**Background**

Surveying firms scan streets, building sites and halls from dozens of set-ups a day. At each one a surveyor carries a tripod and laser scanner, then levels them by hand. They want a tracked robot that drives the scanner to each point, levels it and waits while it scans. We expect to sell ten a year.

**Goals**

- Carry an instrument of up to 20 kg on the standard 5/8 inch, 11-thread survey screw. The usual scanner needs 24 V and 65 W. Its sight line is 262 mm above its seat and its handle top 425 mm.
- Raise the sight line to at least 1.6 m.
- Drive and level on slopes of up to 15°.
- Level within 5 arc minutes, the range of the scanner's compensator, also with 10 N of wind on the instrument.
- Leave the view clear down to 25° below horizontal on level ground.
- Travel at 0.8 m/s or more; stop within 0.5 m, and hold on the slope without power.
- At full speed, at least halve the rocking that the tracks pass to the instrument.
- Work eight hours on one charge, driving a tenth of the time.

**Constraints**

- Pass openings 800 mm wide and 1.9 m high with the instrument on; length at most 1.2 m.
- At least 70 mm clear under the body.
- At most 220 kg, the limit of the users' van ramps.
- 24 V supply, 1,500 W rated.
- Outdoor use in showers, on paving, gravel and grass.
- The part that carries the instrument comes off without tools for transport.
- Build cost below EUR 40,000 without the instrument.
- The maker is a small special-machine builder with machining, sheet-metal and welding shops. Local suppliers offer casting, forging, moulding, extrusion, printing, coating and electronics.

---

**A tripod's height on a slope**

A fixed sight line at 1.6 m would put the handle at 1,763 mm, which still passes under 1.9 m. But the instrument has to be levelled at 15° in any direction, so it stands on something that moves anyway. With a longer stroke it also drives low, which keeps the weight down on slopes, and rises to scan.

Jacking up the whole chassis would do both jobs, but it lifts everything. I budget 165 kg, and size for 195 kg laden because budgets grow. A central column with a tilting head lifts only the instrument, but it needs two kinds of mechanism and stands the instrument on a narrow joint.

I choose three equal electric legs on a 291 mm radius, so their ball joints stand 504 mm apart. Each foot hinges so that the leg can swing only inward and outward. Three lengths then fix one height and two tilts, with nothing forced. At 15° the largest difference between two legs is 504 × sin 15° = 130 mm. A stroke of 300 mm covers that and the lift.

The moving platform with a full payload weighs about 27 kg, or 265 N. A NEMA 23 stepper at 0.55 N m drives a Tr16 × 4 screw through a 2:1 belt: 0.55 × 2 × 2π / 0.004 × 0.33 = 570 N. After guide friction I rate a leg at 500 N, nearly twice the platform's whole weight. The screw is only 33% efficient, so it can't run back, and the leg needs no brake. A full motor step moves 4 / 400 = 0.01 mm, or 5 arc seconds over the triangle's 436 mm height.

Play would waste that. A plain foot bush with 0.02 mm of clearance over 60 mm lets the ball wander 0.33 mm at a metre. Each foot therefore turns on two preloaded 30202 tapered roller bearings. O-rings close a slit acetal bush on the 30 mm stainless rod, and others spread a guide ring on the nut, so both follow wear.

**Driving without toppling**

The track pulls at a 95.5 mm radius. On 15° the slope takes 195 × 9.81 × sin 15° = 495 N, and I allow 150 N for rolling. That is 31 N m at each sprocket. Turning on the spot with a friction of 0.6 over the 612 mm contact length needs about 41 N m with the rolling drag, and more on a slope.

Two in-line gear motors across the tub don't fit. The inner width is 274 mm, and motor, brake and encoder alone take 180 mm a side. So the motors lie lengthwise and a 30:1 worm turns the corner. A 600 W motor at 3,000 rpm gives 1.91 × 30 × 0.72 = 41 N m in short moves, with 80 N m at the peak. Ten teeth of 60 mm pitch at 100 rpm make 1 m/s. The worm wastes over a quarter of the power, which I accept for a short, cheap bought unit.

Each sprocket is keyed to a 30 mm shaft of 42CrMo4 in two 6206 bearings. The peak of 80 N m pulls 838 N in one strand of track, so I allow 1.7 kN for two. With that 49 mm outside the outer bearing, and 54 mm between the two, that bearing carries 3.2 kN, against a static rating of 11.2 kN.

The brake's size is a real compromise. With 20 kg aboard and the legs in, I estimate the centre of mass 460 mm high and 230 mm ahead of the rear rollers. The robot then tips backward at about 27°, or when the braking force exceeds half the load on the ground. A 2 N m brake gives 2 × 60 / 0.0955 = 1,257 N, or 0.68 of that load on a 15° slope. I take 1 N m: 628 N and 0.34. It still holds, with 30 N m at each sprocket against 24.

Worm friction helps holding but also hardens the stop, perhaps past the tipping limit. At 1 m/s the robot carries 98 J, and about 41 J tip it backward from 10° and 104 J from the level. So the controller must keep to 0.25 m/s whenever it backs, which makes reversing slow. The robot then carries 6 J, and tipping it over from 15° would take about 20 J. The model so far sets this limit only for backing down slopes over 10°; it must cover all backing before release.

**Between the tracks and the instrument**

At 1 m/s the track links beat at 1 / 0.06 = 16.7 Hz. Bolted down solid, the tower would get all of it. Four butyl mounts, at ±120 and ±122 mm, sit between tub and carrier plate. Shaken, they give 4 × 800 × 122² = 48 kN m/rad and, by my estimate, a sway near 7 Hz. About a quarter of the rocking then passes.

Softness costs steadiness. At rest the mounts give 32 kN m/rad, so 10 N at the sight line tilts the instrument by 76 arc seconds with the legs in. With them out the line is 1.47 m above the mounts, and the tilt about 100. The compensator takes out 300. A bolt through each mount holds the tower even if the rubber fails.

The levelling base stands on the carrier plate on three spigoted posts. Three toggle latches and a handwheel hold it, and its cables end in plugs, so it lifts off without tools. One post stands 20 mm further in than the others, so the base seats only one way.

**Where the weight and the boards go**

A 25.6 V, 80 Ah lithium iron phosphate pack lies low in the front of the tub as a drawer that plugs in at its back. The electrics stand in an upright cabinet behind the legs, where a standing person reaches them. Its roof is at 1,135 mm, and with the legs in, the antenna plate on it is what limits the scanner's view.

All leads leave the tub through one split frame in the lid. Leg cables end in plugs on the cabinet's front wall, and the instrument's cable hangs in a free loop that follows the stroke. The isolator stays on the back plate, with a shaft to its handle in the door, so no battery lead crosses the hinges. The stop button drops both contactors and the brakes' supply.

**Ten a year**

At this number no casting or moulding tool pays for itself. Tub, stand and track frames are laser-cut and folded mild steel with sawn tube, welded and coated. Bearing bores are finished after welding, because the heat moves them. Cabinet and covers are 5052 sheet. The carrier plate and top support are routed from 6061 plate and pocketed. Clevises and feet are milled from 6061; pins and rods are stainless because rain reaches them. Tracks, gear motors, screws with nuts, ball joints and all electrics but the levelling board are bought.

Assembly runs upward: track frames on the tub, drives, tracks, lid, mounts, carrier plate, base, legs, top support, then stand and cabinet. A shop pin holds each leg upright until the support is on. The battery drawer goes in near the end. To change a gear motor, its shaft is drawn outward with the bearing housing, and the motor leaves through the rear hatch.

**Against the brief**

- Payload of 20 kg: met by the legs' force.
- Sight line: met, 1,765 mm with the legs out.
- Slope of 15°: met on torque and leg travel. Standing with the legs out, it tips backward at about 24°, by my estimate.
- Levelling: step and wind take about 105 of the 300 arc seconds; the inclinometers' accuracy must fit in the rest, and is to be tested.
- View: met, clear to 27° below horizontal with the legs fully in.
- Speed: met nose first, 1 m/s against 0.8. Backing, and down slopes over 10°, 0.25 m/s misses it; the buyer must be asked, or the brakes changed.
- Stopping: 195 / (2 × 628) = 0.16 m on the level and 0.33 m down 10°, before the rotors' energy adds about a fifth. The 0.40 m down 10° leaves 0.1 s for relay and brake to close, and their times must still be worked out. Nose first down 15° at full speed the brakes alone would need 0.88 m, rotors included, a miss unless the drag of tracks and worms made it up. The controller must therefore hold the robot to 0.25 m/s nose first down slopes over 10°, which isn't in the model yet. That also stays below the sway resonance: with the rotors' fifth, 1.2 × 195 × 0.25² / (2 × (628 − 495)) = 0.055 m. To be tested, first for pitching at full speed on 5° to 10°.
- Holding without power: met, as above.
- Rocking: a quarter on paper, to be tested. Vertical shake isn't isolated. The sway resonance falls between 0.3 and 0.45 m/s, which the controller must ramp through.
- Eight hours: 110 W throughout, and 250 W more while driving, take about 1,100 Wh of 2,048, or 1,700 if all the driving climbed 15°. To be tested.
- Openings and length: met, 680 mm wide, 1,648 mm high when driving, and 1,000 mm from track to stop button.
- Clearance: met, 82 mm under the front plate and hatch, which hang 8 mm below the floor.
- Mass: 165 kg budgeted, and a rough sum of the pieces, with a 13 kg scanner, nears 190 kg. A 20 kg instrument makes that about 197 of the 220 kg allowed, which only a full sum can show. The first one must be weighed.
- Supply: 24 V, met. Climbing 15° at 1 m/s draws about 1,150 W; turns exceed 1,500 W for seconds, and the buyer has yet to say whether the rating allows that.
- Showers: gaskets, drains and shaft seals are in place; to be tested, as is grip on wet grass, where 15° takes a friction of 0.27.
- Removal without tools: met.
- Cost: not shown; the pieces must be priced against the EUR 40,000. Folded sheet, the worm units and the stepper legs serve it.

The tracks have a plain screw tensioner without a recoil spring. A stone caught in a track loads the idler directly. On gravel that stays open: the load on axle and fork must be worked out, or a spring added.

design.py (build123d, millimetres) builds the pieces and their assembly, and ends with product, the parts list, where each made piece names the folder of its shop programs. Its other words: bodies: what moves as one, the first standing still; joins: how the copies of a body hold; joints: a tree, each at 0 in the pose drawn; stops: copies that meet at the end of a range; loops: pins that close a linkage; couples: gears, screws, belts and cables; rolls: how it runs on the floor; cables: drawn only; order: each copy with the way it comes from, and how far; show: about six seconds of the product at work; along: threaded on before the wire is fixed; carries: the load of its use; yearly: how many are made in a year; spec: the ratings, loads, sizes and flows of such a product; drives: what moves each axis; tools: tool points with their payload. Part 1 of 5:

FILE: design.py
"""Tracked survey robot: a crawler whose three electric legs level a laser scanner."""

import math
from functools import cache

from build123d import *


# ---- Tracks and wheels. x runs from the idler to the cabinet; pairs are (x, z)
SIDES = (-1, 1)
TRACK_Y, TRACK_W = 250, 180  # gauge and width
LINKS, CARCASS, CORD, TREAD, SAG_R = 35, 20, 7.5, 10, 7000
HORN_H, HORN_IN, HORN_OUT = 28, 12.5, 28.5
IDLER, IDLER_R, IDLER_T, IDLER_SPOKES = (-297, 130), 100, 12, 6
ROLLER_XS, ROLLER_Z, ROLLER_R = (10, 315), 100, 70
SPROCKET, SPROCKET_R, SPROCKET_T, SPROCKET_SPOKES = (415, 197), 88, 20, 4
TEETH, TOOTH_TIP_R, SPROCKET_TURN = 10, 104, -8
SPOKE_W, SPOKE_BEVEL, IDLER_WINDOWS, SPROCKET_WINDOWS = 18, 3, (45, 80, 7), (30, 71, 7)  # windows: inner, outer and corner radius
WHEEL_Y, WHEEL_W, WHEEL_RIM_R, WHEEL_FILLET = 55, 34, 63, 3
WHEEL_WEB, WHEEL_HUB_R = (-3, 2), (20, 32)  # inner side, outer side
WHEEL_SEAT, WHEEL_HUB_END, CAP_SEAT_D, CAP_D = 2, 19, 44, 50
HUB_CAP_ROOM, CAP_RING, CAP_GROOVE_Z = (36, 6), (41, 1.8), (-5.5, -3)  # an O-ring, squeezed 17%, holds and seals the cap
CAP_PRY = (45, 2)  # a groove under the rim, where a blade lifts the cap
WHEEL_BEARING, WHEEL_SEAL, WHEEL_WASHER = (20, 47, 14), (28, 47, 7), (13, 30, 6)  # 6204-2RS, DIN 3760 and DIN 7349
RING_GRIP, JOURNAL_GRIP, RING_PLAY = 0.02, 0.01, 0.01  # a bearing's turning ring is tight (N7 seat or k6 journal), and its standing ring slides (H7 or g6)
HOUSING_D, ROLLER_SPAN, IDLER_SPAN, SEAL_ROOM, SEAL_TRACK_L = 57, 70, 54, 8, 9  # a span is taken over both bearings
WHEEL_BOSS = ROLLER_SPAN / 2 + SEAL_TRACK_L - WHEEL_Y
WHEEL_CLIP, DRIVE_CLIP = (49.5, 1.75, 2), (65, 2, 2.15)  # DIN 472: groove diameter, thickness and groove width
AXLE_COLLAR_D, AXLE_SHOULDER, AXLE_END, AXLE_RELIEF = 25, 56, 78, (9.4, 4.15)

# ---- Chassis
TUB_X, TUB_Y, TUB_Z, TUB_H, TUB_T, TUB_FLANGE = (-290, 497), 140, 90, 197, 3, 32
TUB_FLOOR_END, TUB_TAIL_Z, TUB_END_T, DRAINS, DRAIN_D = 385, 55, 2, [(-260, 122), (370, 0)], 4  # the drains let condensate out
HATCH_HALF, HATCH_SILL, HATCH_T, HATCH_STANDOFF = 108, 8, 3, 6
BATTERY_WINDOW, BATTERY_HATCH_ZS, DRIVE_WINDOW, DRIVE_HATCH_ZS = (2, 183), (30, 165), (69, 185), (82, 172)  # foot and top, and screws, over the tub's floor
DRIVE_HATCH_T, DRIVE_HATCH_LIP = 2, 16
LID_GAP, LID_GASKET, LID_SPACER_Y, TUB_TIE_W = 2, (6, 3), (114.5, 134), 18  # spacers carry the lid, and its foam is squeezed by a third
DOUBLER = [(325, 102), (387, 102), (492, 177), (492, 276), (325, 276)]  # spreads the track's pull over the tub's wall
FLANGE_HOLE_Y, LID_SCREW_XS, STAND_SCREW_XS = 122, (-272, -195, 0, 190), (260, 360, 460)
BEAM_X, BEAM_W, BEAM_H, BEAM_Z, BEAM_WALL, BEAM_BEVEL = (-110, 322), 50, 70, 130, 2.5, 30
BEAM_DRAINS, BEAM_DRAIN_D = [(-50, 0), (160, 0)], 8  # the roller housings dam the open beam, so each bay has a drain in its floor
OUTRIGGER, OUTRIGGER_Z = 40, 125
OUTRIGGER_XS = (BEAM_X[0] + OUTRIGGER / 2, 205)  # the front one is flush with the beam's end, and the fork plate lies on both
PAD_W, PAD_TIP_W, PAD_Z, PAD_T, PAD_SCREWS = 52, 24, (-28, 26, 137), 10, [(-9, -9), (9, -9), (0, 70)]  # it bears on the wall up to the tub's flange
FORK_HALF_W, FORK_PLATE, FORK_LIP, FORK_WINDOW = 56, (124, 110, 12), (35, 5), (38, 58)  # lip: length and thickness
YOKE_PLAY, SHIM, SHIM_SLOT = 1, 35, 11  # the welded fork holds +-1, so the yoke has this play at each side; shims of 0.5 to 1.5 fill it at the bolts
CHEEK_H, CHEEK_T, CHEEK_FLANGE, CHEEK_NOSE, CHEEK_SLOT = 100, 4, 25, 26, (12, 49)
SLIDER_X, SLIDER_H, SLIDER_T, SLIDER_BEVEL, SLIDER_POCKET = (-20, 125), 90, 15, 3, (22, 96, 36, 11)  # pocket: ends, half height and depth
CROSSHEAD_X, CROSSHEAD, CROSSHEAD_SCREWS = 113, (20, 56), [(0, -18), (0, 18)]  # it makes one yoke of both sliders, so that the outer bolt alone sets the idler
TENSION_BOLT, TENSION_BOLT_L = (43.5, 39), 90
BATTERY, BATTERY_SCREWS, HANDLE_SCREWS = (395, 205, 175), [(y, z) for y in (-70, 70) for z in (22, 153)], [(-70, 88), (70, 88)]  # (y, z) on its front
BATTERY_GUIDE, BATTERY_PLAY, BATTERY_STOP = (370, 14, 2), 0.5, (50, 30)  # guide: length, height and thickness; stop: height and flange
DOCK, DOCK_Z, DOCK_PINS, DOCK_PIN_D, DOCK_SCREWS = (70, 24, 15), 27, [(-80, 0), (80, 0)], 10, [(-44, 0), (44, 0)]  # the pack's drawer connector
CHARGE_POLE, PLUS_POLE, MINUS_POLE, DOCK_BACK, POLE_THREAD = -22, 0, 22, 24, 13
FUSE_BAR_T, FUSE_CUBE, FUSE_DROP = 3, 26, 35
MAIN_FUSE, MAIN_FUSE_BODY, MAIN_FUSE_SCREWS = (42, 12, 1), (16, 12, 8), [(-15, 0), (15, 0)]  # MIDI strip fuse
MAIN_FUSE_AT, FUSE_POCKET, FUSE_HOLE_D = (0, 135), (62, 16), 56  # it sits in the pack's front, and is changed through a plugged hole in the hatch
# Each mount is a load ring under the carrier plate and a rebound ring in it, on a bolt that holds the tower even if the rubber fails. They stand over the tub's walls.
# Their butyl of 40 Shore A (Q about 3) gives 530 N/mm at rest and 800 shaken: 4 x 800 x 122^2 = 48 kN m/rad, a sway of 6.9 Hz, or 5.5 with the legs out.
# The tracks beat at that rate only between 0.3 and 0.45 m/s, which the controller ramps through; from 0.6 m/s the mounts isolate, and at 1 m/s they pass a quarter.
# At rest 10 N at the scanner tilts it by 75 arc seconds, a quarter of what its compensator takes out
DAMPER, REBOUND_RING, DAMPER_SQUEEZE, DAMPER_PILOT_D = (55, 19), (40, 11), 1, 32
DAMPER_SLEEVE, SNUBBER, DAMPER_XS = (10.5, 16), (10.5, 50, 3), (-120, 120)
DAMPERS = [(x, side * FLANGE_HOLE_Y) for x in DAMPER_XS for side in SIDES]
TUB_TOP = TUB_Z + TUB_H
LID_TOP = TUB_TOP + LID_GAP + TUB_T
HATCH_GAP = HATCH_STANDOFF - TUB_END_T  # the hatches lie on their standoffs, and their foam is squeezed by a third
BATTERY_FRONT = TUB_X[0] - HATCH_STANDOFF
BATTERY_BACK = BATTERY_FRONT + BATTERY[0]

# ---- Track drive. Lengths run outward from the reducer's face
DRIVE_BEARING, DRIVE_SEAL = (30, 62, 16), (40, 55, 7)  # 6206
DRIVE_SPIGOT_D, DRIVE_FLANGE, DRIVE_BODY, DRIVE_SEAT_L, DRIVE_PCD = 70, (120, 10), (76, 88), 72, 100
DRIVE_SPIGOT_GAP, DRIVE_BEARING_ZS = 1, (2, DRIVE_SEAT_L - DRIVE_BEARING[2])  # the flange alone clamps the wall; the inner bearing floats, and a circlip fixes the outer
REDUCER_W, REDUCER_R, REDUCER_BORE, WORM_OFFSET, WORM_RATIO = 92, 60, 25, 50, 30
MOTOR_D, ENCODER_D, MOTOR_PLUG, ENCODER_PLUG, PLUG_THREAD = 76, 58, (32, 54), (16, 40), (5, 14)  # plugs: thread and length
RELEASE_R, RELEASE_LEVER = 49, (14, 4)  # a Bowden cable pulls each brake's release lever at this radius; the lever's width and thickness
KEY_W, KEY_H, KEY_DEPTH, HUB_KEYWAY = 8, 7, 4, 3.3  # DIN 6885
END_WASHER, DRIVE_COLLAR_D = (44, 6), 36
REDUCER_Y, DRIVE_WALL = TUB_Y - TUB_T, 2 * TUB_T
SPROCKET_SEAT = TRACK_Y - SPROCKET_T / 2 - REDUCER_Y
SHAFT_ENDS = (10 - REDUCER_W, SPROCKET_SEAT + SPROCKET_T - 0.5)  # the shaft is drawn out with its housing, which frees the gear motor
REDUCER_KEY, SPROCKET_KEY = (-REDUCER_W / 2, 50), (SPROCKET_SEAT + SPROCKET_T / 2, SPROCKET_T)  # middle and length

# ---- Cabinet and its stand
FRAME_X, FRAME_TUBE, FRAME_WALL, POST_L, TIE_Z = (220, 500), (25, 40), 1.5, 700, 1100
CAB_X, CAB_Z, CAB_D, CAB_W, CAB_H, CAB_T, CAB_LIP = 245, 420, 260, 500, 715, 2, 22
DOOR_W, DOOR_H, DOOR_D, DOOR_GAP, GASKET_W, GASKET_T = 492, 707, 26, 4, 8, 6  # the door's rim sinks into the middle of the foam, by a third
HINGE_ZS, HINGE_H, HINGE_SCREW_Z, HINGE_SCREW_X, HINGE_LEAF = (457, 1098), 50, 15, (-19, 12), 3
CAB_BOLT_XS, TIE_BOLT_YS, CRUSH_SLEEVE_D, CRUSH_SLEEVE_WALL = (285, 465), (-200, 200), {6: 10, 8: 12}, 1.5
CHARGE_AT, CHARGE_D = (325, 338), 40
GLANDS = [(380, 0), (425, 0), (335, -20), (335, 20), (290, -20), (290, 20)]  # battery, motors and encoders, in the cabinet's floor
CAB_DRAINS = [(x, side * 210) for x in (260, 460) for side in SIDES]
# All leads pass the lid in one entry frame, well forward of the gear cases; its cut-out and screws are those of a size 24 heavy-duty connector
ENTRY_X, ENTRY, ENTRY_WINDOW, ENTRY_PITCH = 255, (58, 147, 17), (36, 112), 21
ENTRY_SCREWS, ENTRY_SEAT = [(x, y) for x in (-16, 16) for y in (-65, 65)], 14.5
ENTRY_WAYS = {"plus": (-1, 0, 10), "minus": (1, 0, 10), "charge": (-1, -2, 8),  # row, place across and the lead's diameter
              **{(lead, side): (row, side * far, d) for lead, row, far, d in (("motor", 1, 1, 12), ("encoder", -1, 1, 7), ("release", 1, 2, 5)) for side in SIDES}}
RELEASE_Y, RELEASE_Z, RELEASE_THREAD, RELEASE_TAIL = 2 * ENTRY_PITCH, 345, 12, 45  # a T-handle at the stand's rear frees each brake, with no power and no tool
END_WINDOWS = [(-108, -62), (-22, 22), (62, 108)]
STAND_WINDOW_Z, STAND_WINDOWS, STAND_EYE, STAND_EYE_D = (20, 70), [(238, 284), (368, 482)], (511, 28), 12  # the stand is open, and has a lashing eye at each rear corner
SOCKET_YS, SOCKET_Z, SUPPORT_SOCKET, SOCKET_ROOM_D = (-55, -125, 125), 480, (160, 980), 40  # the top support's plug is high on the wall
PUCK_AT, WHIP_AT = (412, -120), (350, 160)
ANTENNA_RING, ANTENNA_GROOVE, WHIP_WINDOW_D = (19, 1.5), (2, 1.2), 32  # both antennas seat on the roof itself, each on an O-ring squeezed 20%
MAST_STUDS, WELD_STUD = [(300, 20), (440, 20)], (4, 10, 5.5, 0.8)  # ISO 13918 PT: thread, length and flange; the plate needs no hole in the roof
MAST_PLATE_X, MAST_PLATE_Y, MAST_PLATE_RISE = (205, 480), (-20, 205), 46
STOP_AT, ISOLATOR_AT, LOCK_AT, RESET_AT = (-100, 748), (-100, 965), (200, 780), (-30, 748)  # (y, z) on the door
FANS_AT, FAN_HOLE_D, FAN_PITCH = [(-100, 500), (150, 1050)], 58, 50  # the lower fan blows in and the upper one out
BUTTON_HOLE_D, BUTTON_NOTCH, LOCK_FLATS = 22.5, (3.2, 13), 20.2  # IEC 60947-5-1 with its key notch, and the flatted cut-out of a 22 lock
KNOB_SCREWS, KNOB_PLATE_T = [(-28, -28), (28, 28)], 8  # they keep the isolator's handle from turning
DOOR_CLIP_AT, WALL_CLIP_AT, DOOR_LOOP_Z = (-205, 900), (478, 900), 640  # the door's leads hang in a loop between two clips

# ---- Back plate and what it carries, (y, z)
PANEL_Y, PANEL_Z, PANEL_T, PANEL_STANDOFF = 220, (520, 1085), 4, 12
PANEL_SCREWS = [(y, z) for y in (-205, 205) for z in (535, 1070)]
TRACTION_AT, CONTACTORS_AT, BUS_AT, COMPUTER_AT = (-115, 625), [(-5, 625), (55, 625)], (145, 625), (40, 1040)
LEG_DRIVERS_AT, PRECHARGE_AT, BOARD_AT, RAIL_AT = [(-180, 790), (-130, 790), (-80, 790)], (-20, 775), (100, 785), (85, 900)
TRACTION, CONTACTOR, BUS, COMPUTER, LEG_DRIVER = (130, 130, 45), (50, 80, 70), (90, 60, 50), (150, 60, 50), (34, 100, 75)
ISOLATOR, PRECHARGE, ISOLATOR_POLES, ISOLATOR_SHAFT, ISOLATOR_SHAFT_SEAT = (70, 80, 70), (40, 60, 35), [(-22, -25), (22, -25)], 6, 23
TRACTION_SCREWS, CONTACTOR_SCREWS = [(x, y) for x in (-72, 72) for y in (-50, 50)], [(0, -47), (0, 47)]
BUS_SCREWS, COMPUTER_SCREWS, LEG_DRIVER_SCREWS = [(-52, 0), (52, 0)], [(-82, 0), (82, 0)], [(0, -57), (0, 57)]
ISOLATOR_SCREWS, PRECHARGE_SCREWS = [(x, y) for x in (-42, 42) for y in (-25, 25)], [(0, -37), (0, 37)]
RAIL_L, RAIL_SCREWS, EAR_T = 260, [(-122, 0), (122, 0)], 3
RELAY, FUSES, CONVERTER, RADIO = (23, 100, 110), (60, 70, 55), (40, 90, 100), (72, 90, 60)
RELAY_Y, FUSES_Y, CONVERTER_Y, RADIO_Y = -15, 35, 92, 158
BOARD, BOARD_HOLES, BOARD_STANDOFF = (130, 90, 1.6), [(x, y) for x in (-60, 60) for y in (-40, 40)], 15
BOARD_HOLE_D, SUPPLY_PLUG, HOST_PLUG, SENSOR_PLUG = 3.2, (-52, 22), (30, 36), (52, 10)
LEG_PLUGS, LIMIT_PLUGS = [(x, -34) for x in (-42, -8, 26)], [(x, -34) for x in (-25, 9, 43)]

# ---- Carrier plate and levelling base. Corners are drawn on +x and turned to LEG_ANGLES
LEG_ANGLES, LEG_R = (180, 300, 60), 291
CARRIER_Z, CARRIER_T, CARRIER_SKIN, CARRIER_BOSS_R = 310, 30, 3, 22
CARRIER_WALL, CARRIER_RIB = 6, 10
CARRIER_CORNER, CARRIER_BULGE, CARRIER_NOSE = (332, -67, 48), (-110, -280), (-388, -122, 110)
DAMPER_WEB, DAMPER_SINK_D, DAMPER_BOSS_R = 8, 56, 36
BASE_Z, BASE_H, DECK_T, SKIRT_T, SKIRT_R = 360, 75, 15, 5, 10
CORNER_X, CORNER_Y, NOSE_X, NOSE_Y = (262, 320), 55, 389, 30
DECK_RIM, DECK_SPOKE, DECK_WINDOW_IN = 30, 70, 60
POST_RS, BASE_POST_D, POST_SPIGOT = (180, 200, 200), 36, (20, 12)  # the front post stands further in, so that the base seats one way only
BOSS, BOSS_SPIGOT_D, STUD_L, HANDWHEEL_D, HANDWHEEL_TURN = (80, 14), 25, 180, 160, 100
STUD_NUT_H, STUD_SLEEVE, STUD_SLEEVE_GAP = 8, (35, 3), 0.3  # the handwheel draws the deck down by this gap, and then clamps through the sleeve
LATCH_W, LATCH_SCREWS, KEEPER_SCREWS = 44, [(0, 28), (0, 58)], [(-22, -9), (-22, 9)]
BASE_TOP = BASE_Z + BASE_H
CARRIER_TOP = CARRIER_Z + CARRIER_T
SNUBBER_Z = CARRIER_Z + DAMPER_WEB + REBOUND_RING[1] - DAMPER_SQUEEZE

# ---- One leg. The origin is its hinge, x points outward and z up the leg
HINGE_Z, HINGE_SWING = 463, 10
# The foot turns without play on two tapered roller bearings, back to back, whose load lines lie 61 apart. An emergency stop with the legs out and the full payload
# gives 226 N m, or 3.7 kN a bearing: a static safety of 3.9 on their 14.6 kN. The pin's screw, at 8 N m, clamps sleeve, seals, cones and spacer solid on the pin's head.
# The spacer is ground to the measured gap between the cones; the screw shortens it by 0.01, and that alone is the preload, about 500 N. Set screws then lock pin and sleeve
FOOT_BEARING, FOOT_CONE_W, FOOT_CUP_W, FOOT_RACE = (15, 35, 11.75), 11, 10, (27, 31.5)  # 30202
FOOT_CUP_GRIP = 0.03  # a P7 seat, so that the cups stay tight in warm aluminium
FOOT_BORE_D, FOOT_CAGE_ROOM, FOOT_SEAL = 22, 1.5, (34, 0.3)  # a Nilos ring keeps each bearing's grease in
PIN_HEAD_D, PIN_PLAY, PIN_SHORT, SPACER_BORE = 20, 0.01, 0.5, 15.5
RIGGING_AT, RIGGING_D, RIGGING_DEPTH, FORK_LEAD = (-20, 12), 6, 8, 2  # a shop pin through clevis and foot holds the leg upright until the top support is on
CLEVIS_L, CLEVIS_GAP, CLEVIS_FLOOR, CLEVIS_TOP = 58, 70, 6, 20
CLEVIS_SCREWS, CLEVIS_DOWELS = [(x, y) for x in (-14, 14) for y in (-42, 42)], [(0, -22), (0, 22)]
FOOT_L, FOOT_W, FOOT_Z, TIE_SEAT, FOOT_SINK_D, FOOT_BEVEL, SEAT_LEAD = 52, 68, (-21.5, 24), 7, 7.5, 1, 0.5
FOOT_KEEL, FOOT_HEEL_Z = 8, -17.7  # the underside rises from its keel to the heels, which meet the clevis at the ends of the swing
PIN_WASHER, PIN_SET_SCREW_L = (6.6, 22, 4), 16  # the washer bridges the sleeve's bore under the screw's whole pull
BELT_COVER_T, BELT_BOX_X, BELT_BOX_W, BELT_BOX_TOP, BELT_ROOM_TOP = 2, (-88, 24), 48, 47, 41
BELT_ROOM_R, SHAFT_HOLE_D, PULLEY_TEETH, BELT_PITCH, PULLEY_Z = (17.5, 11), 20, (32, 16), 3, (31, 40.5)  # 3GT
TUBE, TUBE_L, TUBE_BORE, TUBE_BEVEL, TUBE_SLOT, TUBE_GROOVE = 46, 590, 36, 3, (6.2, 20.5), (10, 4.5, 3)
TUBE_RAW_BORE = 35.5  # it is extruded so, within 0.3, and broached through to 36 H8 for spigot, bush and nut
TUBE_LEAD, TUBE_LEAD_ANGLE = 2.5, 15  # ISO 3601-2 lead-in at both mouths: the bush's O-rings enter at the top, and the nut's guide ring at the foot
PORTS = [(x, y) for x in (-17, 17) for y in (-17, 17)]
COLLAR, THRUST_BEARING, THRUST_L, GUIDE_L = (40, 3), (10, 26, 8), 22, 23  # 7000
CAP_T, CAP_SINK_D, WIPER = 12, 7.5, (38, 5)
STROKE, STROKE_OUT, LEAD, SCREW_D, SCREW_END = 300, 20, 4, 16, 420
NUT_BODY_L, NUT_NOSE, ROD_D, ROD_WALL, SLEEVE = 24, (26, 16), 30, 3, (35, 2.4)
# The rod is guided without play: two O-rings, squeezed 17%, close the slit bush on it, and two more spread the nut's slit guide ring in the tube's bore
GUIDE_RING, GUIDE_SLIT, GUIDE_GROOVE_W, GUIDE_GIVE = (33, TUBE_BORE, 9.7), 2.5, 2, 0.4  # the ring floats on its O-rings by this give
BUSH_SPRING, BUSH_SPRING_ZS, NUT_SPRING, NUT_SPRING_ZS = (33.5, 1.5), (-15, -5), (30.5, 1.5), (26.5, 31.5)
NUT_L = NUT_BODY_L + 10
PLUG_H, PLUG_FLATS, PLUG_FLATS_Z, BALL_Z, BALL_D, BALL_STEM, BALL_SWING = 12, 27, 3, 720, 30, 25, 45
MOTOR_X, MOTOR_BOX, MOTOR_BOX_WALL, MOTOR_BOX_L, MOTOR_LID_T, MOTOR_PLATE_T = -64, 70, 4, 158, 4, 8
BELT_SET = 1  # the motor slides this far each way to tension the 201 belt
MOTOR_SHAFT_D, MOTOR_PILOT, MOTOR_HOLES = 6.35, 38.1, [(x, y) for x in (-23.57, 23.57) for y in (-23.57, 23.57)]  # NEMA 23
MOTOR_PLATE_SCREWS = [(x, y) for x in (-16, 16) for y in (-17, 17)]
LEG_GLAND_Z, SWITCH_LEAD_AT, SWITCH_L, SWITCH_H = 190, (26, 170), 28, 5
BELT_BOX_Z = FOOT_Z[1] + BELT_COVER_T
THRUST_Z = BELT_BOX_TOP - COLLAR[1]
TUBE_TOP = BELT_BOX_TOP + TUBE_L
NUT_Z = THRUST_Z + THRUST_L + STROKE_OUT
ROD_Z, ROD_TOP = NUT_Z + NUT_L, BALL_Z - BALL_STEM - PLUG_H
SLEEVE_L = TUBE_TOP + COLLAR[1] - GUIDE_L - ROD_Z - (STROKE - STROKE_OUT)
MOTOR_Z = BELT_BOX_TOP + MOTOR_PLATE_T

# ---- Top support and scanner
TOP_Z, TOP_T, TOP_MARGIN, LOBE_D, BALL_SEAT_D, BALL_CAP = 1178, 45, 20, 62, 44, (50, 5)
TOP_SKIN, TOP_WALL, TOP_RIB, TOP_RIB_Z, TOP_BOSS_R, BALL_LEAD = 6, 6, 10, 22, 25, 2
SENSORS = [(40, -70, 0), (40, 70, 90), (-85, -36, 0), (-85, 36, 90)]  # two coarse, two fine
SENSOR, SENSOR_SCREWS = (40, 40, 22), [(-26, 0), (26, 0)]
JUNCTION_AT, SCANNER_LEADS = (10, 140, 0), [(0, 78), (-22, 74)]  # the scanner's power and Ethernet leads
SURVEY_THREAD, SURVEY_PITCH, SURVEY_GRIP, SURVEY_HOLE_D = 15.875, 25.4 / 11, (28, 45), 16.5  # 5/8 inch, 11 threads an inch
SURVEY_CLIP, SURVEY_GROOVE, SURVEY_SINK = (15.2, 22, 1), (31.9, 33), (28, 18)  # a DIN 471 circlip keeps the loose screw in the support
SCANNER_Z, SCANNER_TURN, SCANNER_H, SCANNER_HALF_W, HANDLE_TOP = 1285, 40, 282, 179, 363
SCANNER_SLOT, SCANNER_SEAM, MIRROR_Z = 38, 93, 200
TOP_FACE = TOP_Z + TOP_T

# ---- Fasteners
PITCH = {3: 0.5, 4: 0.7, 5: 0.8, 6: 1, 8: 1.25, 10: 1.5, 12: 1.75, 16: 2}
TAP_DRILL = {3: 2.5, 4: 3.3, 5: 4.2, 6: 5, 8: 6.8, 10: 8.5, 12: 10.2, 16: 14}
CLEAR = {3: 3.4, 4: 4.5, 5: 5.5, 6: 6.6, 8: 9, 10: 11, 12: 13.5, 16: 17.5}
CAP_HEAD = {3: (5.5, 2.5), 4: (7, 3), 5: (8.5, 4), 6: (10, 5), 8: (13, 6), 10: (16, 8)}  # head, key
BUTTON_HEAD = {3: (5.7, 1.65, 2), 4: (7.6, 2.2, 2.5), 5: (9.5, 2.75, 3), 6: (10.5, 3.3, 4)}  # head, height, key
HEXAGON = {4: (7, 2.8, 3.2, 5), 6: (10, 4, 5.2, 7), 8: (13, 5.3, 6.8, 9.2), 10: (16, 6.4, 8.4, 11.4), 12: (18, 7.5, 10.8, 14.4), 16: (24, 10, 14.8, 18)}  # flats, head, nut, lock nut
WASHER = {4: (4.3, 12, 1.6), 10: (10.5, 20, 2)}  # DIN 7349 and ISO 7089
CLINCH = {4: (5.4, 7.9, 2), 5: (6.4, 8.7, 2), 6: (8.7, 11, 4)}  # shank, body, height
STANDOFF, WELD_NUT = {3: 4.2, 6: 8.7}, (8, 17)  # DIN 929 M10: height and flats
WELD_NUT_COLLAR, WELD_NUT_HOLE = (12.4, 1.15), 12.5  # DIN 929 M10: its centring collar, and the hole that takes it

CUT = Mode.SUBTRACT
CENTRE = [(0, 0)]
X, Y, Z = Vector(1, 0, 0), Vector(0, 1, 0), Vector(0, 0, 1)


# ======== Drawing aids
def polar(r, angle, across=0):
    c, s = math.cos(math.radians(angle)), math.sin(math.radians(angle))
    return r * c - across * s, r * s + across * c


def ring_of(r, count, first=0):
    return [polar(r, first + 360 * k / count) for k in range(count)]


def shifted(points, by):
    """The points moved to by = (x, y), or (x, y, turn)."""
    turn = by[2] if len(by) > 2 else 0
    return [(by[0] + u, by[1] + v) for u, v in (polar(x, turn, y) for x, y in points)]


def place(origin, way=Z, x=None):
    """A location whose z points along way."""
    way = Vector(way)
    return Plane(origin, x_dir=x or (Y if abs(way.X) > 0.9 else X), z_dir=way).location


def outline(*corners):
    """A polygon; a corner (x, y, r) is rounded."""
    if sum(a[0] * b[1] - a[1] * b[0] for a, b in zip(corners, corners[1:] + corners[:1])) < 0:
        corners = corners[::-1]
    with BuildSketch() as sketch:
        Polygon(*[c[:2] for c in corners], align=None)
        for x, y, r in (c for c in corners if len(c) > 2):
            fillet(sketch.vertices().sort_by_distance((x, y, 0))[0], r)
    return sketch.sketch


def oblong(x0, x1, y0, y1, r=0):
    return outline(*[(x, y, r) if r else (x, y) for x, y in ((x0, y0), (x1, y0), (x1, y1), (x0, y1))])


def strip(points, t, r):
    """The section of bent sheet: its thickness t lies to the left of the points, r is the inner radius."""
    points = [Vector(p) for p in points]
    ways = [(b - a).normalized() for a, b in zip(points, points[1:])]
    one, other = [], []
    for p, a, b in zip(points, ways[:1] + ways, ways + ways[-1:]):
        q, turn = p + Z.cross(a + b) * (t / (1 + a.dot(b))), a.cross(b).Z
        radii = ([], []) if abs(turn) < 1e-6 else ([r + t], [r]) if turn > 0 else ([r], [r + t])
        one.append((p.X, p.Y, *radii[0]))
        other.append((q.X, q.Y, *radii[1]))
    return outline(*one, *other[::-1])


def half_section(*corners):
    """Half of a turned piece as (diameter, z); a third number chamfers that corner."""
    points, flat = [Vector(c[0] / 2, c[1]) for c in corners], []
    for k, (p, c) in enumerate(zip(points, corners)):
        near = (points[k - 1], points[(k + 1) % len(points)])
        flat += [p + (q - p).normalized() * c[2] for q in near] if len(c) > 2 else [p]
    return Plane.XZ * outline(*[(p.X, p.Y) for p in flat])


def box_section(w, h, wall, r):
    with BuildSketch() as sketch:
        RectangleRounded(w, h, r)
        RectangleRounded(w - 2 * wall, h - 2 * wall, r - wall, mode=CUT)
    return sketch.sketch


def block(x0, x1, y0, y1, z0, z1, mode=Mode.ADD):
    with Locations(((x0 + x1) / 2, (y0 + y1) / 2, (z0 + z1) / 2)):
        Box(abs(x1 - x0), abs(y1 - y0), abs(z1 - z0), mode=mode)


def rounds(d, z0, z1, at=CENTRE, on=Plane.XY, mode=Mode.ADD):
    with Locations(*[on.location * Pos(x, y, (z0 + z1) / 2) for x, y in at]):
        Cylinder(d / 2, abs(z1 - z0), mode=mode)


def holes(d, z0, z1, at=CENTRE, on=Plane.XY):
    rounds(d, z0, z1, at, on, CUT)


def drill_depth(size, depth):
    return math.ceil(depth + 3 * PITCH[size])


def tapped(size, face, depth, at=CENTRE, on=Plane.XY):
    """Blind threads from that face; a negative depth goes down."""
    holes(size, face, face + depth, at, on)
    holes(TAP_DRILL[size], face, face + math.copysign(drill_depth(size, abs(depth)), depth), at, on)


def sunk(size, face, at=CENTRE):
    """Countersinks for ISO 10642 heads, in a face that looks up."""
    with Locations(*[(x, y, face - 0.56 * size) for x, y in at]):
        Cone(0, 1.12 * size, 1.12 * size, mode=CUT)


def hexagon(flats):
    return outline(*ring_of(flats / math.sqrt(3), 6))


SIDE_VIEW = Plane.XZ  # x to the right, y up, z toward the near side


# ======== Standard parts
@cache
def make_cap_screw(d, length):
    head, key = CAP_HEAD[d]
    with BuildPart() as screw:
        revolve(half_section((0, -length), (d, -length, 0.4), (d, 0), (head, 0), (head, d, d / 10), (0, d)), Axis.Z)
        extrude(Pos(0, 0, d) * hexagon(key), -d / 2, mode=CUT)
    return screw.part


@cache
def make_button_screw(d, length):
    head, high, key = BUTTON_HEAD[d]
    with BuildPart() as screw:
        revolve(half_section((0, -length), (d, -length, 0.4), (d, 0), (head, 0), (head, high / 6), (0.8 * head, 0.6 * high), (1.2 * key, high), (0, high)), Axis.Z)
        extrude(Pos(0, 0, high) * hexagon(key), -0.7 * high, mode=CUT)
    return screw.part


@cache
def make_sunk_screw(d, length):
    with BuildPart() as screw:
        revolve(half_section((0, -length), (d, -length, 0.4), (d, -0.62 * d), (2.24 * d, 0), (0, 0)), Axis.Z)
        extrude(hexagon(0.62 * d), -0.4 * d, mode=CUT)
    return screw.part


@cache
def make_set_screw(d, length):
    with BuildPart() as screw:
        revolve(half_section((0, -length), (d, -length, 0.35), (d, 0), (0, 0)), Axis.Z)
        extrude(hexagon(d / 2), -2, mode=CUT)
    return screw.part


@cache
def make_bolt(d, length):
    with BuildPart() as bolt:
        extrude(hexagon(HEXAGON[d][0]), HEXAGON[d][1])
        rounds(d, -length, 0)
    return bolt.part


@cache
def make_nut(d, high=None, flats=None):
    with BuildPart() as nut:
        extrude(hexagon(flats or HEXAGON[d][0]), high or HEXAGON[d][2])
        holes(d, 0, 20)
    return nut.part


@cache
def make_weld_nut():
    (high, flats), (collar_d, collar_h) = WELD_NUT, WELD_NUT_COLLAR
    with BuildPart() as nut:
        extrude(hexagon(flats), high)
        rounds(collar_d, -collar_h, 0)
        holes(10, -collar_h, high)
    return nut.part


@cache
def make_lock_nut(d):
    flats, _, high, total = HEXAGON[d]
    with BuildPart() as nut:
        extrude(hexagon(flats), high)
        rounds(0.85 * flats, high, total)
        holes(d, 0, total)
    return nut.part


@cache
def make_ring(bore, outside, width):
    """Washers, bearing rings, seals, sleeves and standoffs."""
    with BuildPart() as ring:
        rounds(outside, 0, width)
        holes(bore, 0, width)
    return ring.part


@cache
def make_o_ring(bore, cord):
    with BuildPart() as ring:
        Torus((bore + cord) / 2, cord / 2)
    return ring.part


@cache
def make_magnet(d, high):
    with BuildPart() as magnet:
        rounds(d, 0, high)
    return magnet.part


def race_d(bearing):
    return round(bearing[0] + 0.32 * (bearing[1] - bearing[0]), 1)


@cache
def make_inner_ring(bearing):
    bore, _, width = bearing
    with BuildPart() as ring:
        rounds(race_d(bearing), 0, width)
        rounds(race_d(bearing) + width / 2, width / 4, 3 * width / 4)
        holes(bore, 0, width)
    return ring.part


@cache
def make_outer_ring(bearing):
    _, outside, width = bearing
    with BuildPart() as ring:
        add(make_ring(race_d(bearing) + 0.1, outside, width))
        holes(race_d(bearing) + width / 2 + 0.01, width / 4 - 0.005, 3 * width / 4 + 0.005)
    return ring.part


@cache
def make_weld_stud():
    d, length, *flange = WELD_STUD
    with BuildPart() as stud:
        revolve(half_section((0, 0), (flange[0], 0), flange, (d, flange[1]), (d, length, 0.4), (0, length)), Axis.Z)
    return stud.part


@cache
def make_blanking_plug(d):
    """Its rib is 0.6 larger than the hole."""
    with BuildPart() as plug:
        revolve(half_section((0, 0), (d - 3, 0), (d - 3, -6), (d - 1, -6), (d + 0.6, -4), (d + 0.6, -2), (d, -1), (d, 0), (d + 3, 0), (d, 1), (0, 1)), Axis.Z)
    return plug.part


@cache
def make_clinch_nut(d):
    shank, body, high = CLINCH[d]
    with BuildPart() as nut:
        rounds(body, 0, high)
        rounds(shank, -0.9, 0)
        holes(d, -0.9, high)
    return nut.part


@cache
def make_pin(d, z0, z1):
    with BuildPart() as pin:
        revolve(half_section((0, z0), (d, z0, 0.6), (d, z1, 0.6), (0, z1)), Axis.Z)
    return pin.part


@cache
def make_circlip(bore, outside, t):
    with BuildPart() as clip:
        rounds(outside, 0, t)
        holes(bore, 0, t)
        block(0, outside, -bore / 8, bore / 8, 0, t, CUT)
    return clip.part


def bore_circlip(groove_d, t, _):
    return make_circlip(groove_d - 8.5, groove_d, t)


@cache
def make_slit_ring(bore, outside, width):
    with BuildPart() as ring:
        add(make_ring(bore, outside, width))
        block(-outside, 0, -GUIDE_SLIT / 2, GUIDE_SLIT / 2, 0, width, CUT)
    return ring.part


def foam_frame(x0, x1, y0, y1, width, t):
    """A gasket round that opening."""
    with BuildPart() as gasket:
        extrude(oblong(x0 - width, x1 + width, y0 - width, y1 + width, width), t)
        extrude(oblong(x0, x1, y0, y1, 4), t, mode=CUT)
    return gasket.part


def key_outline(width, length):
    """A round-ended key along z, seen from +x."""
    with BuildSketch(Plane.YZ) as sketch:
        SlotOverall(length, width, rotation=90)
    return sketch.sketch


@cache
def make_key(width, high, length):
    with BuildPart() as key:
        extrude(key_outline(width, length), high)
    return key.part


@cache
def make_grommet(hole, bore, length):
    with BuildPart() as grommet:
        revolve(half_section((bore, -length - 1.5), (hole, -length - 1.5), (hole + 1.2, -length), (hole, -length), (hole, 0), (hole + 2, 0), (hole + 2, 1.5, 0.5), (bore, 1.5)), Axis.Z)
    return grommet.part


@cache
def make_gland(cable_d, thread_l):
    """M20 x 1.5, its thread toward -z."""
    with BuildPart() as gland:
        rounds(20, -thread_l, 0)
        extrude(hexagon(24), 5)
        revolve(half_section((0, 5), (20, 5), (20, 10), (26, 10), (26, 23), (17, 30), (0, 30)), Axis.Z)
        holes(cable_d + 0.5, -thread_l, 30)
    return gland.part


# ======== Tracks and running gear
def track_line(rise):
    """The closed line that lies rise outside the track's inner face. It starts at a sprocket tooth."""
    idler, roller, sprocket = Vector(IDLER), Vector(ROLLER_XS[1], ROLLER_Z), Vector(SPROCKET)
    aim = lambda v: math.degrees(math.atan2(v.Y, v.X))
    on = lambda centre, r, angle: centre + Vector(polar(r + rise, angle))
    climb, span = sprocket - roller, sprocket - idler
    ramp = aim(climb) - math.degrees(math.acos((ROLLER_R - SPROCKET_R) / climb.length))
    a, b = SAG_R + IDLER_R, SAG_R + SPROCKET_R
    front = aim(span) + math.degrees(math.acos((a * a + span.length**2 - b * b) / (2 * a * span.length)))
    sag = idler + Vector(polar(a, front))
    rear, tooth = aim(sag - sprocket), SPROCKET_TURN + 360 / TEETH
    arc = lambda centre, r, start, end: Edge.make_three_point_arc(*[on(centre, r, k) for k in (start, (start + end) / 2, end)])
    return [
        arc(sprocket, SPROCKET_R, tooth, rear),
        arc(sag, -SAG_R, rear, front),
        arc(idler, IDLER_R, front, 270),
        Edge.make_line(on(idler, IDLER_R, 270), on(roller, ROLLER_R, 270)),
        arc(roller, ROLLER_R, -90, ramp),
        Edge.make_line(on(roller, ROLLER_R, ramp), on(sprocket, SPROCKET_R, ramp)),
        arc(sprocket, SPROCKET_R, ramp, tooth),
    ]


def track_links(phase):
    """A place on the inner face at each link: x along the track, y inward, z across."""
    edges, places = track_line(CORD), []
    for k in range(LINKS):
        run = (k + phase) * sum(e.length for e in edges) / LINKS
        for edge in edges:
            if run <= edge.length:
                way = edge % (run / edge.length)
                places.append(Plane(edge @ (run / edge.length) + Z.cross(way) * CORD, x_dir=way, z_dir=Z).location)
                break
            run -= edge.length
    return places


@cache
def make_track():
    half = TRACK_W / 2
    with BuildPart() as link:
        for side in SIDES:
            lug = outline((-13, 5 - CARCASS), (-5, -CARCASS - TREAD), (5, -CARCASS - TREAD), (13, 5 - CARCASS))
            loft([Pos(x, 0, side * z) * lug for x, z in ((-6, 0), (-6, 25), (8, 55), (8, half - 2))], ruled=True)
            horn = outline((-15, -4), (15, -4), (3, HORN_H), (-3, HORN_H))
            extrude(Pos(0, 0, side * HORN_IN) * horn, side * (HORN_OUT - HORN_IN))
    with BuildPart() as track:
        extrude(Face(Wire(track_line(CARCASS)), [Wire(track_line(0))]), half, both=True)
        with Locations(*track_links(0.5)):
            add(link.part)
        with Locations(*track_links(0)):
            Box(27, 3 * CARCASS, 2 * HORN_IN - 1, mode=CUT)
    return track.part


def spoke_windows(count, inner_r, outer_r, corner_r):
    with BuildSketch() as windows:
        Circle(outer_r)
        Circle(inner_r, mode=CUT)
        with PolarLocations(outer_r / 2, count):
            Rectangle(outer_r + 2, SPOKE_W, mode=CUT)
        fillet(windows.vertices(), corner_r)
    return windows.sketch


def window_edges(part, bore_r):
    """The rims of the spokes on the outer face."""
    face = part.faces().sort_by(Axis.Z)[-1]
    return [e for wire in face.inner_wires() if wire.bounding_box().center().length > bore_r for e in wire.edges()]


@cache
def make_sprocket():
    bore = DRIVE_BEARING[0]
    with BuildPart() as sprocket:
        with BuildSketch() as blank:
            Circle(SPROCKET_R - 0.3)
            with PolarLocations(0, TEETH):
                add(outline((82, -12), (TOOTH_TIP_R, -5, 3), (TOOTH_TIP_R, 5, 3), (82, 12)))
            fillet([v for v in blank.vertices() if math.hypot(v.X, v.Y) < SPROCKET_R and abs(v.Y) > 1], 4)
            Circle(bore / 2, mode=CUT)
        extrude(amount=SPROCKET_T)
        extrude(spoke_windows(SPROCKET_SPOKES, *SPROCKET_WINDOWS), SPROCKET_T, mode=CUT)
        chamfer(window_edges(sprocket, bore), SPOKE_BEVEL)
        block(0, bore / 2 + HUB_KEYWAY, -KEY_W / 2, KEY_W / 2, 0, SPROCKET_T, CUT)
    return sprocket.part


@cache
def make_idler_disc():
    with BuildPart() as disc:
        rounds(2 * IDLER_R, 0, IDLER_T)
        holes(HOUSING_D + 0.3, 0, IDLER_T)
        extrude(spoke_windows(IDLER_SPOKES, *IDLER_WINDOWS), IDLER_T, mode=CUT)
        chamfer(window_edges(disc, HOUSING_D / 2), SPOKE_BEVEL)
    return disc.part


HUB_BORE, HOUSING_BORE = WHEEL_BEARING[1] - RING_GRIP, WHEEL_BEARING[1] + RING_PLAY


def bearing_tube(span, bore):
    """One bore for two 6204 bearings, each against a circlip, and for the seals outside them."""
    half, seat = span / 2 + SEAL_ROOM, span / 2 - WHEEL_BEARING[2]
    with BuildPart() as tube:
        revolve(half_section((bore, -half, 1), (HOUSING_D, -half, 1), (HOUSING_D, half, 1), (bore, half, 1)), Axis.Z)
        for side in SIDES:
            holes(WHEEL_CLIP[0], side * seat, side * (seat - WHEEL_CLIP[2]))
    return tube.part


@cache
def make_idler_hub():
    return bearing_tube(IDLER_SPAN, HUB_BORE)


@cache
def make_roller_housing():
    return bearing_tube(ROLLER_SPAN, HOUSING_BORE)


def seal_track(bore, d, length):
    with BuildPart() as sleeve:
        revolve(half_section((bore, 0, 0.5), (d, 0, 1), (d, length, 1), (bore, length, 0.5)), Axis.Z)
    return sleeve.part


@cache
def make_seal_track():
    """A wheel seal's lips run on it; it is clamped with the bearing's inner ring."""
    return seal_track(WHEEL_BEARING[0], WHEEL_SEAL[0], SEAL_TRACK_L)


YOKE_FACE = FORK_HALF_W - CHEEK_T - YOKE_PLAY
IDLER_AXLE_END, IDLER_AXLE_THREAD = YOKE_FACE - 0.5, 22


@cache
def make_idler_axle():
    d, seat, end = WHEEL_BEARING[0], IDLER_SPAN / 2 - WHEEL_BEARING[2], IDLER_AXLE_END
    journal = [(AXLE_COLLAR_D, seat), (d - RING_PLAY, seat), (d - RING_PLAY, IDLER_SPAN / 2), (d - 0.04, IDLER_SPAN / 2 + 1), (d - 0.04, end, 1), (0, end)]
    with BuildPart() as axle:
        revolve(half_section(*[(p[0], -p[1], *p[2:]) for p in journal[::-1]], *journal), Axis.Z)
        for side in SIDES:
            tapped(10, side * end, -side * IDLER_AXLE_THREAD)
    return axle.part


@cache
def make_roller_axle():
    d, seat, (root, relief) = WHEEL_BEARING[0], ROLLER_SPAN / 2 - WHEEL_BEARING[2], AXLE_RELIEF
    journal = [(AXLE_COLLAR_D, seat), (d + JOURNAL_GRIP, seat), (d + JOURNAL_GRIP, ROLLER_SPAN / 2), (d - 0.06, ROLLER_SPAN / 2 + 1), (d - 0.06, AXLE_SHOULDER, 1), (root, AXLE_SHOULDER),
               (root, AXLE_SHOULDER + relief), (12, AXLE_SHOULDER + relief), (12, AXLE_END, 1.2), (0, AXLE_END)]
    with BuildPart() as axle:
        revolve(half_section(*[(p[0], -p[1], *p[2:]) for p in journal[::-1]], *journal), Axis.Z)
    return axle.part


@cache
def make_roller_wheel():
    half, d, bore = WHEEL_W / 2, 2 * ROLLER_R, WHEEL_BEARING[0]
    with BuildPart() as wheel:
        revolve(half_section((bore, WHEEL_BOSS, 0.5), (2 * WHEEL_RIM_R, WHEEL_BOSS), (2 * WHEEL_RIM_R, -half), (d, -half, 2), (d, half, 2), (2 * WHEEL_HUB_R[1], half),
                             (2 * WHEEL_HUB_R[1], WHEEL_HUB_END, 1.5), (CAP_SEAT_D, WHEEL_HUB_END, 1), (CAP_SEAT_D, WHEEL_SEAT), (bore, WHEEL_SEAT)), Axis.Z)
        for side, web, hub in zip(SIDES, WHEEL_WEB, WHEEL_HUB_R):
            dish = outline((hub, web, WHEEL_FILLET), (WHEEL_RIM_R, web, WHEEL_FILLET), (WHEEL_RIM_R, side * half), (hub, side * half))
            revolve(Plane.XZ * dish, Axis.Z, mode=CUT)
    return wheel.part


@cache
def make_hub_cap():
    fit, (low, high) = CAP_SEAT_D - 0.1, CAP_GROOVE_Z
    with BuildPart() as cap:
        revolve(half_section((0, 9), (CAP_D, 9, 1.5), (CAP_D, CAP_PRY[1]), CAP_PRY, (CAP_PRY[0], 0), (fit, 0), (fit, high), (CAP_RING[0], high), (CAP_RING[0], low), (fit, low), (fit, -8, 0.8),
                             (HUB_CAP_ROOM[0], -8), HUB_CAP_ROOM, (0, HUB_CAP_ROOM[1])), Axis.Z)
    return cap.part


CHEEK_L = BEAM_X[0] - FORK_PLATE[2] - IDLER[0]
YOKE_HALF_W = YOKE_FACE - SLIDER_T
YOKE_SCREWS, CROSSHEAD_THREAD = shifted(CROSSHEAD_SCREWS, (CROSSHEAD_X, 0)), 18


@cache
def make_fork_cheek():
    half, flat = CHEEK_H / 2, CHEEK_H / 2 - 2 * CHEEK_T
    with BuildPart() as cheek:
        section = strip([(half, -CHEEK_FLANGE), (half, 0), (-half, 0), (-half, -CHEEK_FLANGE)], CHEEK_T, CHEEK_T)
        extrude(Plane.YZ.offset(-CHEEK_NOSE) * section, CHEEK_NOSE + CHEEK_L)
        extrude(outline((-CHEEK_NOSE, flat - 12), (10, flat), (17, flat), (17, half), (-CHEEK_NOSE, half)), -CHEEK_FLANGE, mode=CUT)
        with BuildSketch():
            SlotCenterPoint((-CHEEK_NOSE, 0), (CHEEK_SLOT[1] - CHEEK_SLOT[0] / 2, 0), CHEEK_SLOT[0])
        extrude(amount=-CHEEK_T, mode=CUT)
    return cheek.part


@cache
def make_fork_cheek_mirrored():
    with BuildPart() as cheek:
        add(make_fork_cheek())
        mirror(about=Plane.XY, mode=Mode.REPLACE)
    return cheek.part

@cache
def make_fork_plate():
    w, h, t = FORK_PLATE
    with BuildPart() as plate:
        extrude(oblong(-w / 2, w / 2, -h / 2, h / 2, 5), t)
        extrude(oblong(-FORK_WINDOW[0] / 2, FORK_WINDOW[0] / 2, -FORK_WINDOW[1] / 2, FORK_WINDOW[1] / 2, 8), t, mode=CUT)
        holes(12, 0, t, [TENSION_BOLT])
    return plate.part


@cache
def make_fork_lip():
    """It ties the cheeks' flanges to each other and to the fork plate."""
    length, t = FORK_LIP
    with BuildPart() as lip:
        extrude(outline((0, -FORK_HALF_W), (0, FORK_HALF_W), (-length, FORK_HALF_W, 3), (-length, -FORK_HALF_W, 3)), t)
    return lip.part


@cache
def make_idler_shim():
    """It is pushed in over the bolt from the fork's open end."""
    with BuildPart() as shim:
        extrude(oblong(-SHIM / 2, SHIM / 2, -SHIM / 2, SHIM / 2, 3), YOKE_PLAY)
        with BuildSketch():
            SlotCenterPoint((SHIM / 2, 0), (0, 0), SHIM_SLOT)
        extrude(amount=YOKE_PLAY, mode=CUT)
    return shim.part


def slider_pocket():
    x0, x1, half, _ = SLIDER_POCKET
    return oblong(x0, x1, -half, half, 10)


@cache
def make_slider():
    with BuildPart() as slider:
        extrude(oblong(*SLIDER_X, -SLIDER_H / 2, SLIDER_H / 2, 5), -SLIDER_T)
        chamfer(slider.faces().sort_by(Axis.Z)[-1].edges(), SLIDER_BEVEL)
        extrude(Pos(0, 0, -SLIDER_T) * slider_pocket(), SLIDER_POCKET[3], mode=CUT)
        holes(WHEEL_BEARING[0], -SLIDER_T, 0)
        holes(CLEAR[8], -SLIDER_T, 0, YOKE_SCREWS)
        sunk(8, 0, YOKE_SCREWS)
    return slider.part


@cache
def make_crosshead():
    with BuildPart() as bar:
        Box(*CROSSHEAD, 2 * YOKE_HALF_W)
        for side in SIDES:
            tapped(8, side * YOKE_HALF_W, -side * CROSSHEAD_THREAD, CROSSHEAD_SCREWS)
    return bar.part


# ======== Chassis
DRIVE_BOLTS = ring_of(DRIVE_PCD / 2, 4, 45)
LID_SCREWS = [(x, side * FLANGE_HOLE_Y) for x in LID_SCREW_XS for side in SIDES]
STAND_SCREWS = [(x, side * FLANGE_HOLE_Y) for x in STAND_SCREW_XS for side in SIDES]
BATTERY_HATCH_SCREWS, DRIVE_HATCH_SCREWS = ([(side * FLANGE_HOLE_Y, z) for z in zs for side in SIDES] for zs in (BATTERY_HATCH_ZS, DRIVE_HATCH_ZS))
TUB_LIP, TUB_TONGUE = TUB_Y - TUB_FLANGE, 2.8  # the rear plate's tongue reaches down to the floor between the bends
TUB_TAIL = [(TUB_FLOOR_END, 2 * TUB_T), (TUB_X[1], TUB_TAIL_Z), (TUB_X[1], TUB_H)]


@cache
def make_tub():
    lip, axle = TUB_LIP, (SPROCKET[0], SPROCKET[1] - TUB_Z)
    with BuildPart() as tub:
        section = strip([(-lip, TUB_H), (-TUB_Y, TUB_H), (-TUB_Y, 0), (TUB_Y, 0), (TUB_Y, TUB_H), (lip, TUB_H)], TUB_T, TUB_T)
        extrude(Plane.YZ.offset(TUB_X[0]) * section, TUB_X[1] - TUB_X[0])
        tail = outline((TUB_FLOOR_END, 0), TUB_TAIL[0], (*TUB_TAIL[1], TUB_T), TUB_TAIL[2], (TUB_X[1] + 9, TUB_H), (TUB_X[1] + 9, 0))
        extrude(SIDE_VIEW * tail, TUB_Y, both=True, mode=CUT)
        holes(DRIVE_SPIGOT_D + 0.3, -TUB_Y, TUB_Y, [axle], SIDE_VIEW)
        holes(CLEAR[10], -TUB_Y, TUB_Y, shifted(DRIVE_BOLTS, axle), SIDE_VIEW)
        holes(CLEAR[8], -TUB_Y, TUB_Y, [p for x in OUTRIGGER_XS for p in shifted(PAD_SCREWS, (x, OUTRIGGER_Z - TUB_Z))], SIDE_VIEW)
        holes(CLINCH[6][0], TUB_H - TUB_T, TUB_H, LID_SCREWS + STAND_SCREWS)
        holes(WELD_NUT_HOLE, TUB_H - TUB_T, TUB_H, DAMPERS)
        holes(DRAIN_D, 0, TUB_T, DRAINS)
    return tub.part


def tub_front_outline():
    return oblong(-TUB_Y, TUB_Y, -HATCH_SILL, TUB_H, 2)


def battery_window():
    return oblong(-HATCH_HALF, HATCH_HALF, *BATTERY_WINDOW, 4)


@cache
def make_tub_front():
    """The battery slides out through its window."""
    with BuildPart() as plate:
        extrude(tub_front_outline(), TUB_END_T)
        extrude(battery_window(), TUB_END_T, mode=CUT)
        holes(STANDOFF[6], 0, TUB_END_T, BATTERY_HATCH_SCREWS)
    return plate.part


@cache
def make_battery_hatch():
    """It is screwed to the pack, as the front of a drawer."""
    with BuildPart() as hatch:
        extrude(oblong(2 - TUB_Y, TUB_Y - 2, -HATCH_SILL, TUB_H - 2, 2 * TUB_T), HATCH_T)
        holes(CLEAR[6], 0, HATCH_T, BATTERY_HATCH_SCREWS + shifted(BATTERY_SCREWS + HANDLE_SCREWS, (0, TUB_T)))
        holes(FUSE_HOLE_D, 0, HATCH_T, shifted([MAIN_FUSE_AT], (0, TUB_T)))
    return hatch.part


@cache
def make_battery_gasket():
    return foam_frame(-HATCH_HALF, HATCH_HALF, *BATTERY_WINDOW, GASKET_W, GASKET_T)


HANDLE_FOOT_T = 4


@cache
def make_battery_handle():
    end = HANDLE_SCREWS[1][0]
    half = [(end - 20, 0), (end + 10, 0), (end + 10, HANDLE_FOOT_T), (end - 9, HANDLE_FOOT_T), (end - 11, 48, 16)]
    grip = [(20 - end, 36, 8), (end - 20, 36, 8)]
    with BuildPart() as handle:
        extrude(SIDE_VIEW * outline(*half, *[(-p[0], *p[1:]) for p in half[::-1]], *grip), 12, both=True)
        holes(CLEAR[6], 0, HANDLE_FOOT_T, [(y, 0) for y, _ in HANDLE_SCREWS])
    return handle.part


@cache
def make_battery_guide():
    """It stands on its edge beside the pack; its flared end leads the pack in."""
    length, high, t = BATTERY_GUIDE
    with BuildPart() as guide:
        extrude(strip([(0, 5), (20, 0), (length, 0)], t, t), high / 2, both=True)
    return guide.part


def on_dock(points):
    return shifted(points, (0, DOCK_Z))


@cache
def make_battery_stop():
    """The pack seats on it; it takes the pack's two pins, and carries the socket."""
    (high, flange), half, (w, h, _) = BATTERY_STOP, BATTERY[1] / 2, DOCK
    with BuildPart() as stop:
        extrude(strip([(flange, half), (0, half), (0, -half), (flange, -half)], TUB_T, TUB_T), high)
        extrude(Plane.YZ * Pos(0, DOCK_Z) * oblong(-w / 2 - 1, w / 2 + 1, -h / 2 - 1, h / 2 + 1, 3), TUB_T, mode=CUT)
        holes(DOCK_PIN_D + 0.5, 0, TUB_T, on_dock(DOCK_PINS), Plane.YZ)
        holes(4, 0, TUB_T, on_dock(DOCK_SCREWS), Plane.YZ)
    return stop.part


@cache
def make_drive_doubler():
    """Its origin is the sprocket's axis."""
    with BuildPart() as plate:
        extrude(outline(*[(x - SPROCKET[0], z - SPROCKET[1], 8) for x, z in DOUBLER]), TUB_T)
        holes(DRIVE_SPIGOT_D + 0.3, 0, TUB_T)
        holes(CLEAR[10], 0, TUB_T, DRIVE_BOLTS)
    return plate.part


@cache
def make_tub_rear():
    """It is welded tight all round. Through its window a hand reaches the drives' plugs; a gear motor, once its shaft is drawn, is lowered, rolled on its side and pulled out."""
    rear, foot, knee = Plane.YZ.offset(TUB_X[1]), *map(Vector, TUB_TAIL[:2])
    tongue = foot + (foot - knee).normalized() * TUB_TONGUE
    with BuildPart() as plate:
        extrude(SIDE_VIEW * strip(TUB_TAIL[::-1], TUB_END_T, TUB_T), TUB_Y, both=True)
        extrude(SIDE_VIEW * strip([foot, tongue], TUB_END_T, TUB_T), TUB_Y - 2 * TUB_T, both=True)
        extrude(rear * oblong(-HATCH_HALF, HATCH_HALF, *DRIVE_WINDOW, 4), TUB_END_T, mode=CUT)
        holes(STANDOFF[6], 0, TUB_END_T, DRIVE_HATCH_SCREWS, rear)
    return plate.part


@cache
def make_drive_gasket():
    return foam_frame(-HATCH_HALF, HATCH_HALF, *DRIVE_WINDOW, GASKET_W, GASKET_T)


@cache
def make_drive_hatch():
    """Its two lips stand outward, and keep it flat on the foam."""
    foot, top = (z + side * (GASKET_W + 2 * DRIVE_HATCH_T) for side, z in zip(SIDES, DRIVE_WINDOW))
    with BuildPart() as hatch:
        extrude(Plane.YZ * strip([(foot, DRIVE_HATCH_LIP), (foot, 0), (top, 0), (top, DRIVE_HATCH_LIP)], DRIVE_HATCH_T, DRIVE_HATCH_T), TUB_Y - 6, both=True)
        holes(CLEAR[6], 0, DRIVE_HATCH_T, DRIVE_HATCH_SCREWS)
    return hatch.part


TUB_TIE_XS = (TUB_X[0] + TUB_TIE_W / 2, TUB_X[1] - TUB_TIE_W / 2)


@cache
def make_tub_tie():
    """It joins the tub's flanges at each end, and closes the seat of the lid's gasket."""
    with BuildPart() as tie:
        extrude(oblong(-TUB_TIE_W / 2, TUB_TIE_W / 2, -TUB_LIP, TUB_LIP), -TUB_T)
    return tie.part


@cache
def make_lid_gasket():
    return foam_frame(*TUB_TIE_XS, -TUB_LIP, TUB_LIP, *LID_GASKET)


@cache
def make_lid_spacer():
    """Its holes lie on y = 0."""
    on_line = lambda xs: [(x, 0) for x in xs]
    with BuildPart() as spacer:
        extrude(oblong(*TUB_X, *[y - FLANGE_HOLE_Y for y in LID_SPACER_Y], 2), LID_GAP / 2, both=True)
        holes(CLEAR[6], -LID_GAP, LID_GAP, on_line(LID_SCREW_XS + STAND_SCREW_XS))
        holes(CLEAR[10], -LID_GAP, LID_GAP, on_line(DAMPER_XS))
    return spacer.part


ENTRY_NUTS = shifted(ENTRY_SCREWS, (ENTRY_X, 0))


def lid_outline():
    """It covers the whole tub, under the stand too."""
    with BuildSketch() as lid:
        add(oblong(TUB_X[0] - TUB_END_T, FRAME_X[1], -TUB_Y, TUB_Y, 3))
        with Locations(*DAMPERS):
            Circle(DAMPER[0] / 2 + 1)
    return lid.sketch


@cache
def make_tub_lid():
    w, length = ENTRY_WINDOW
    with BuildPart() as lid:
        extrude(lid_outline(), TUB_T)
        holes(CLEAR[6], 0, TUB_T, LID_SCREWS + STAND_SCREWS)
        holes(CLEAR[10], 0, TUB_T, DAMPERS)
        extrude(Pos(ENTRY_X, 0) * oblong(-w / 2, w / 2, -length / 2, length / 2, 3), TUB_T, mode=CUT)
        holes(CLINCH[5][0], 0, TUB_T, ENTRY_NUTS)
    return lid.part


def entry_way(lead, x=ENTRY_X):
    """Where that lead passes the entry frame."""
    row, across, _ = ENTRY_WAYS[lead]
    return x + row * ENTRY_PITCH / 2, across * ENTRY_PITCH


@cache
def make_cable_entry():
    """A split frame on its own gasket. Each lead is gripped in a slit grommet, and nothing hangs under the lid."""
    w, length, high = ENTRY
    with BuildPart() as frame:
        extrude(oblong(-w / 2, w / 2, -length / 2, length / 2, 5), high)
        for lead, (*_, d) in ENTRY_WAYS.items():
            holes(d + 0.5, 0, high, [entry_way(lead, 0)])
        holes(CLEAR[5], 0, high, ENTRY_SCREWS)
        holes(10, ENTRY_SEAT, high, ENTRY_SCREWS)
    return frame.part


OUTRIGGER_L = TRACK_Y - BEAM_W / 2 - TUB_Y - PAD_T


@cache
def make_outrigger_pad():
    half = [(w / 2, z, 6) for w, z in zip((PAD_W, PAD_W, PAD_TIP_W), PAD_Z)]
    with BuildPart() as pad:
        extrude(outline(*half, *[(-x, z, r) for x, z, r in half[::-1]]), PAD_T)
        holes(8, 0, PAD_T, PAD_SCREWS)
    return pad.part


@cache
def make_outrigger():
    with BuildPart() as tube:
        extrude(box_section(OUTRIGGER, OUTRIGGER, BEAM_WALL, 2 * BEAM_WALL), OUTRIGGER_L)
    return tube.part
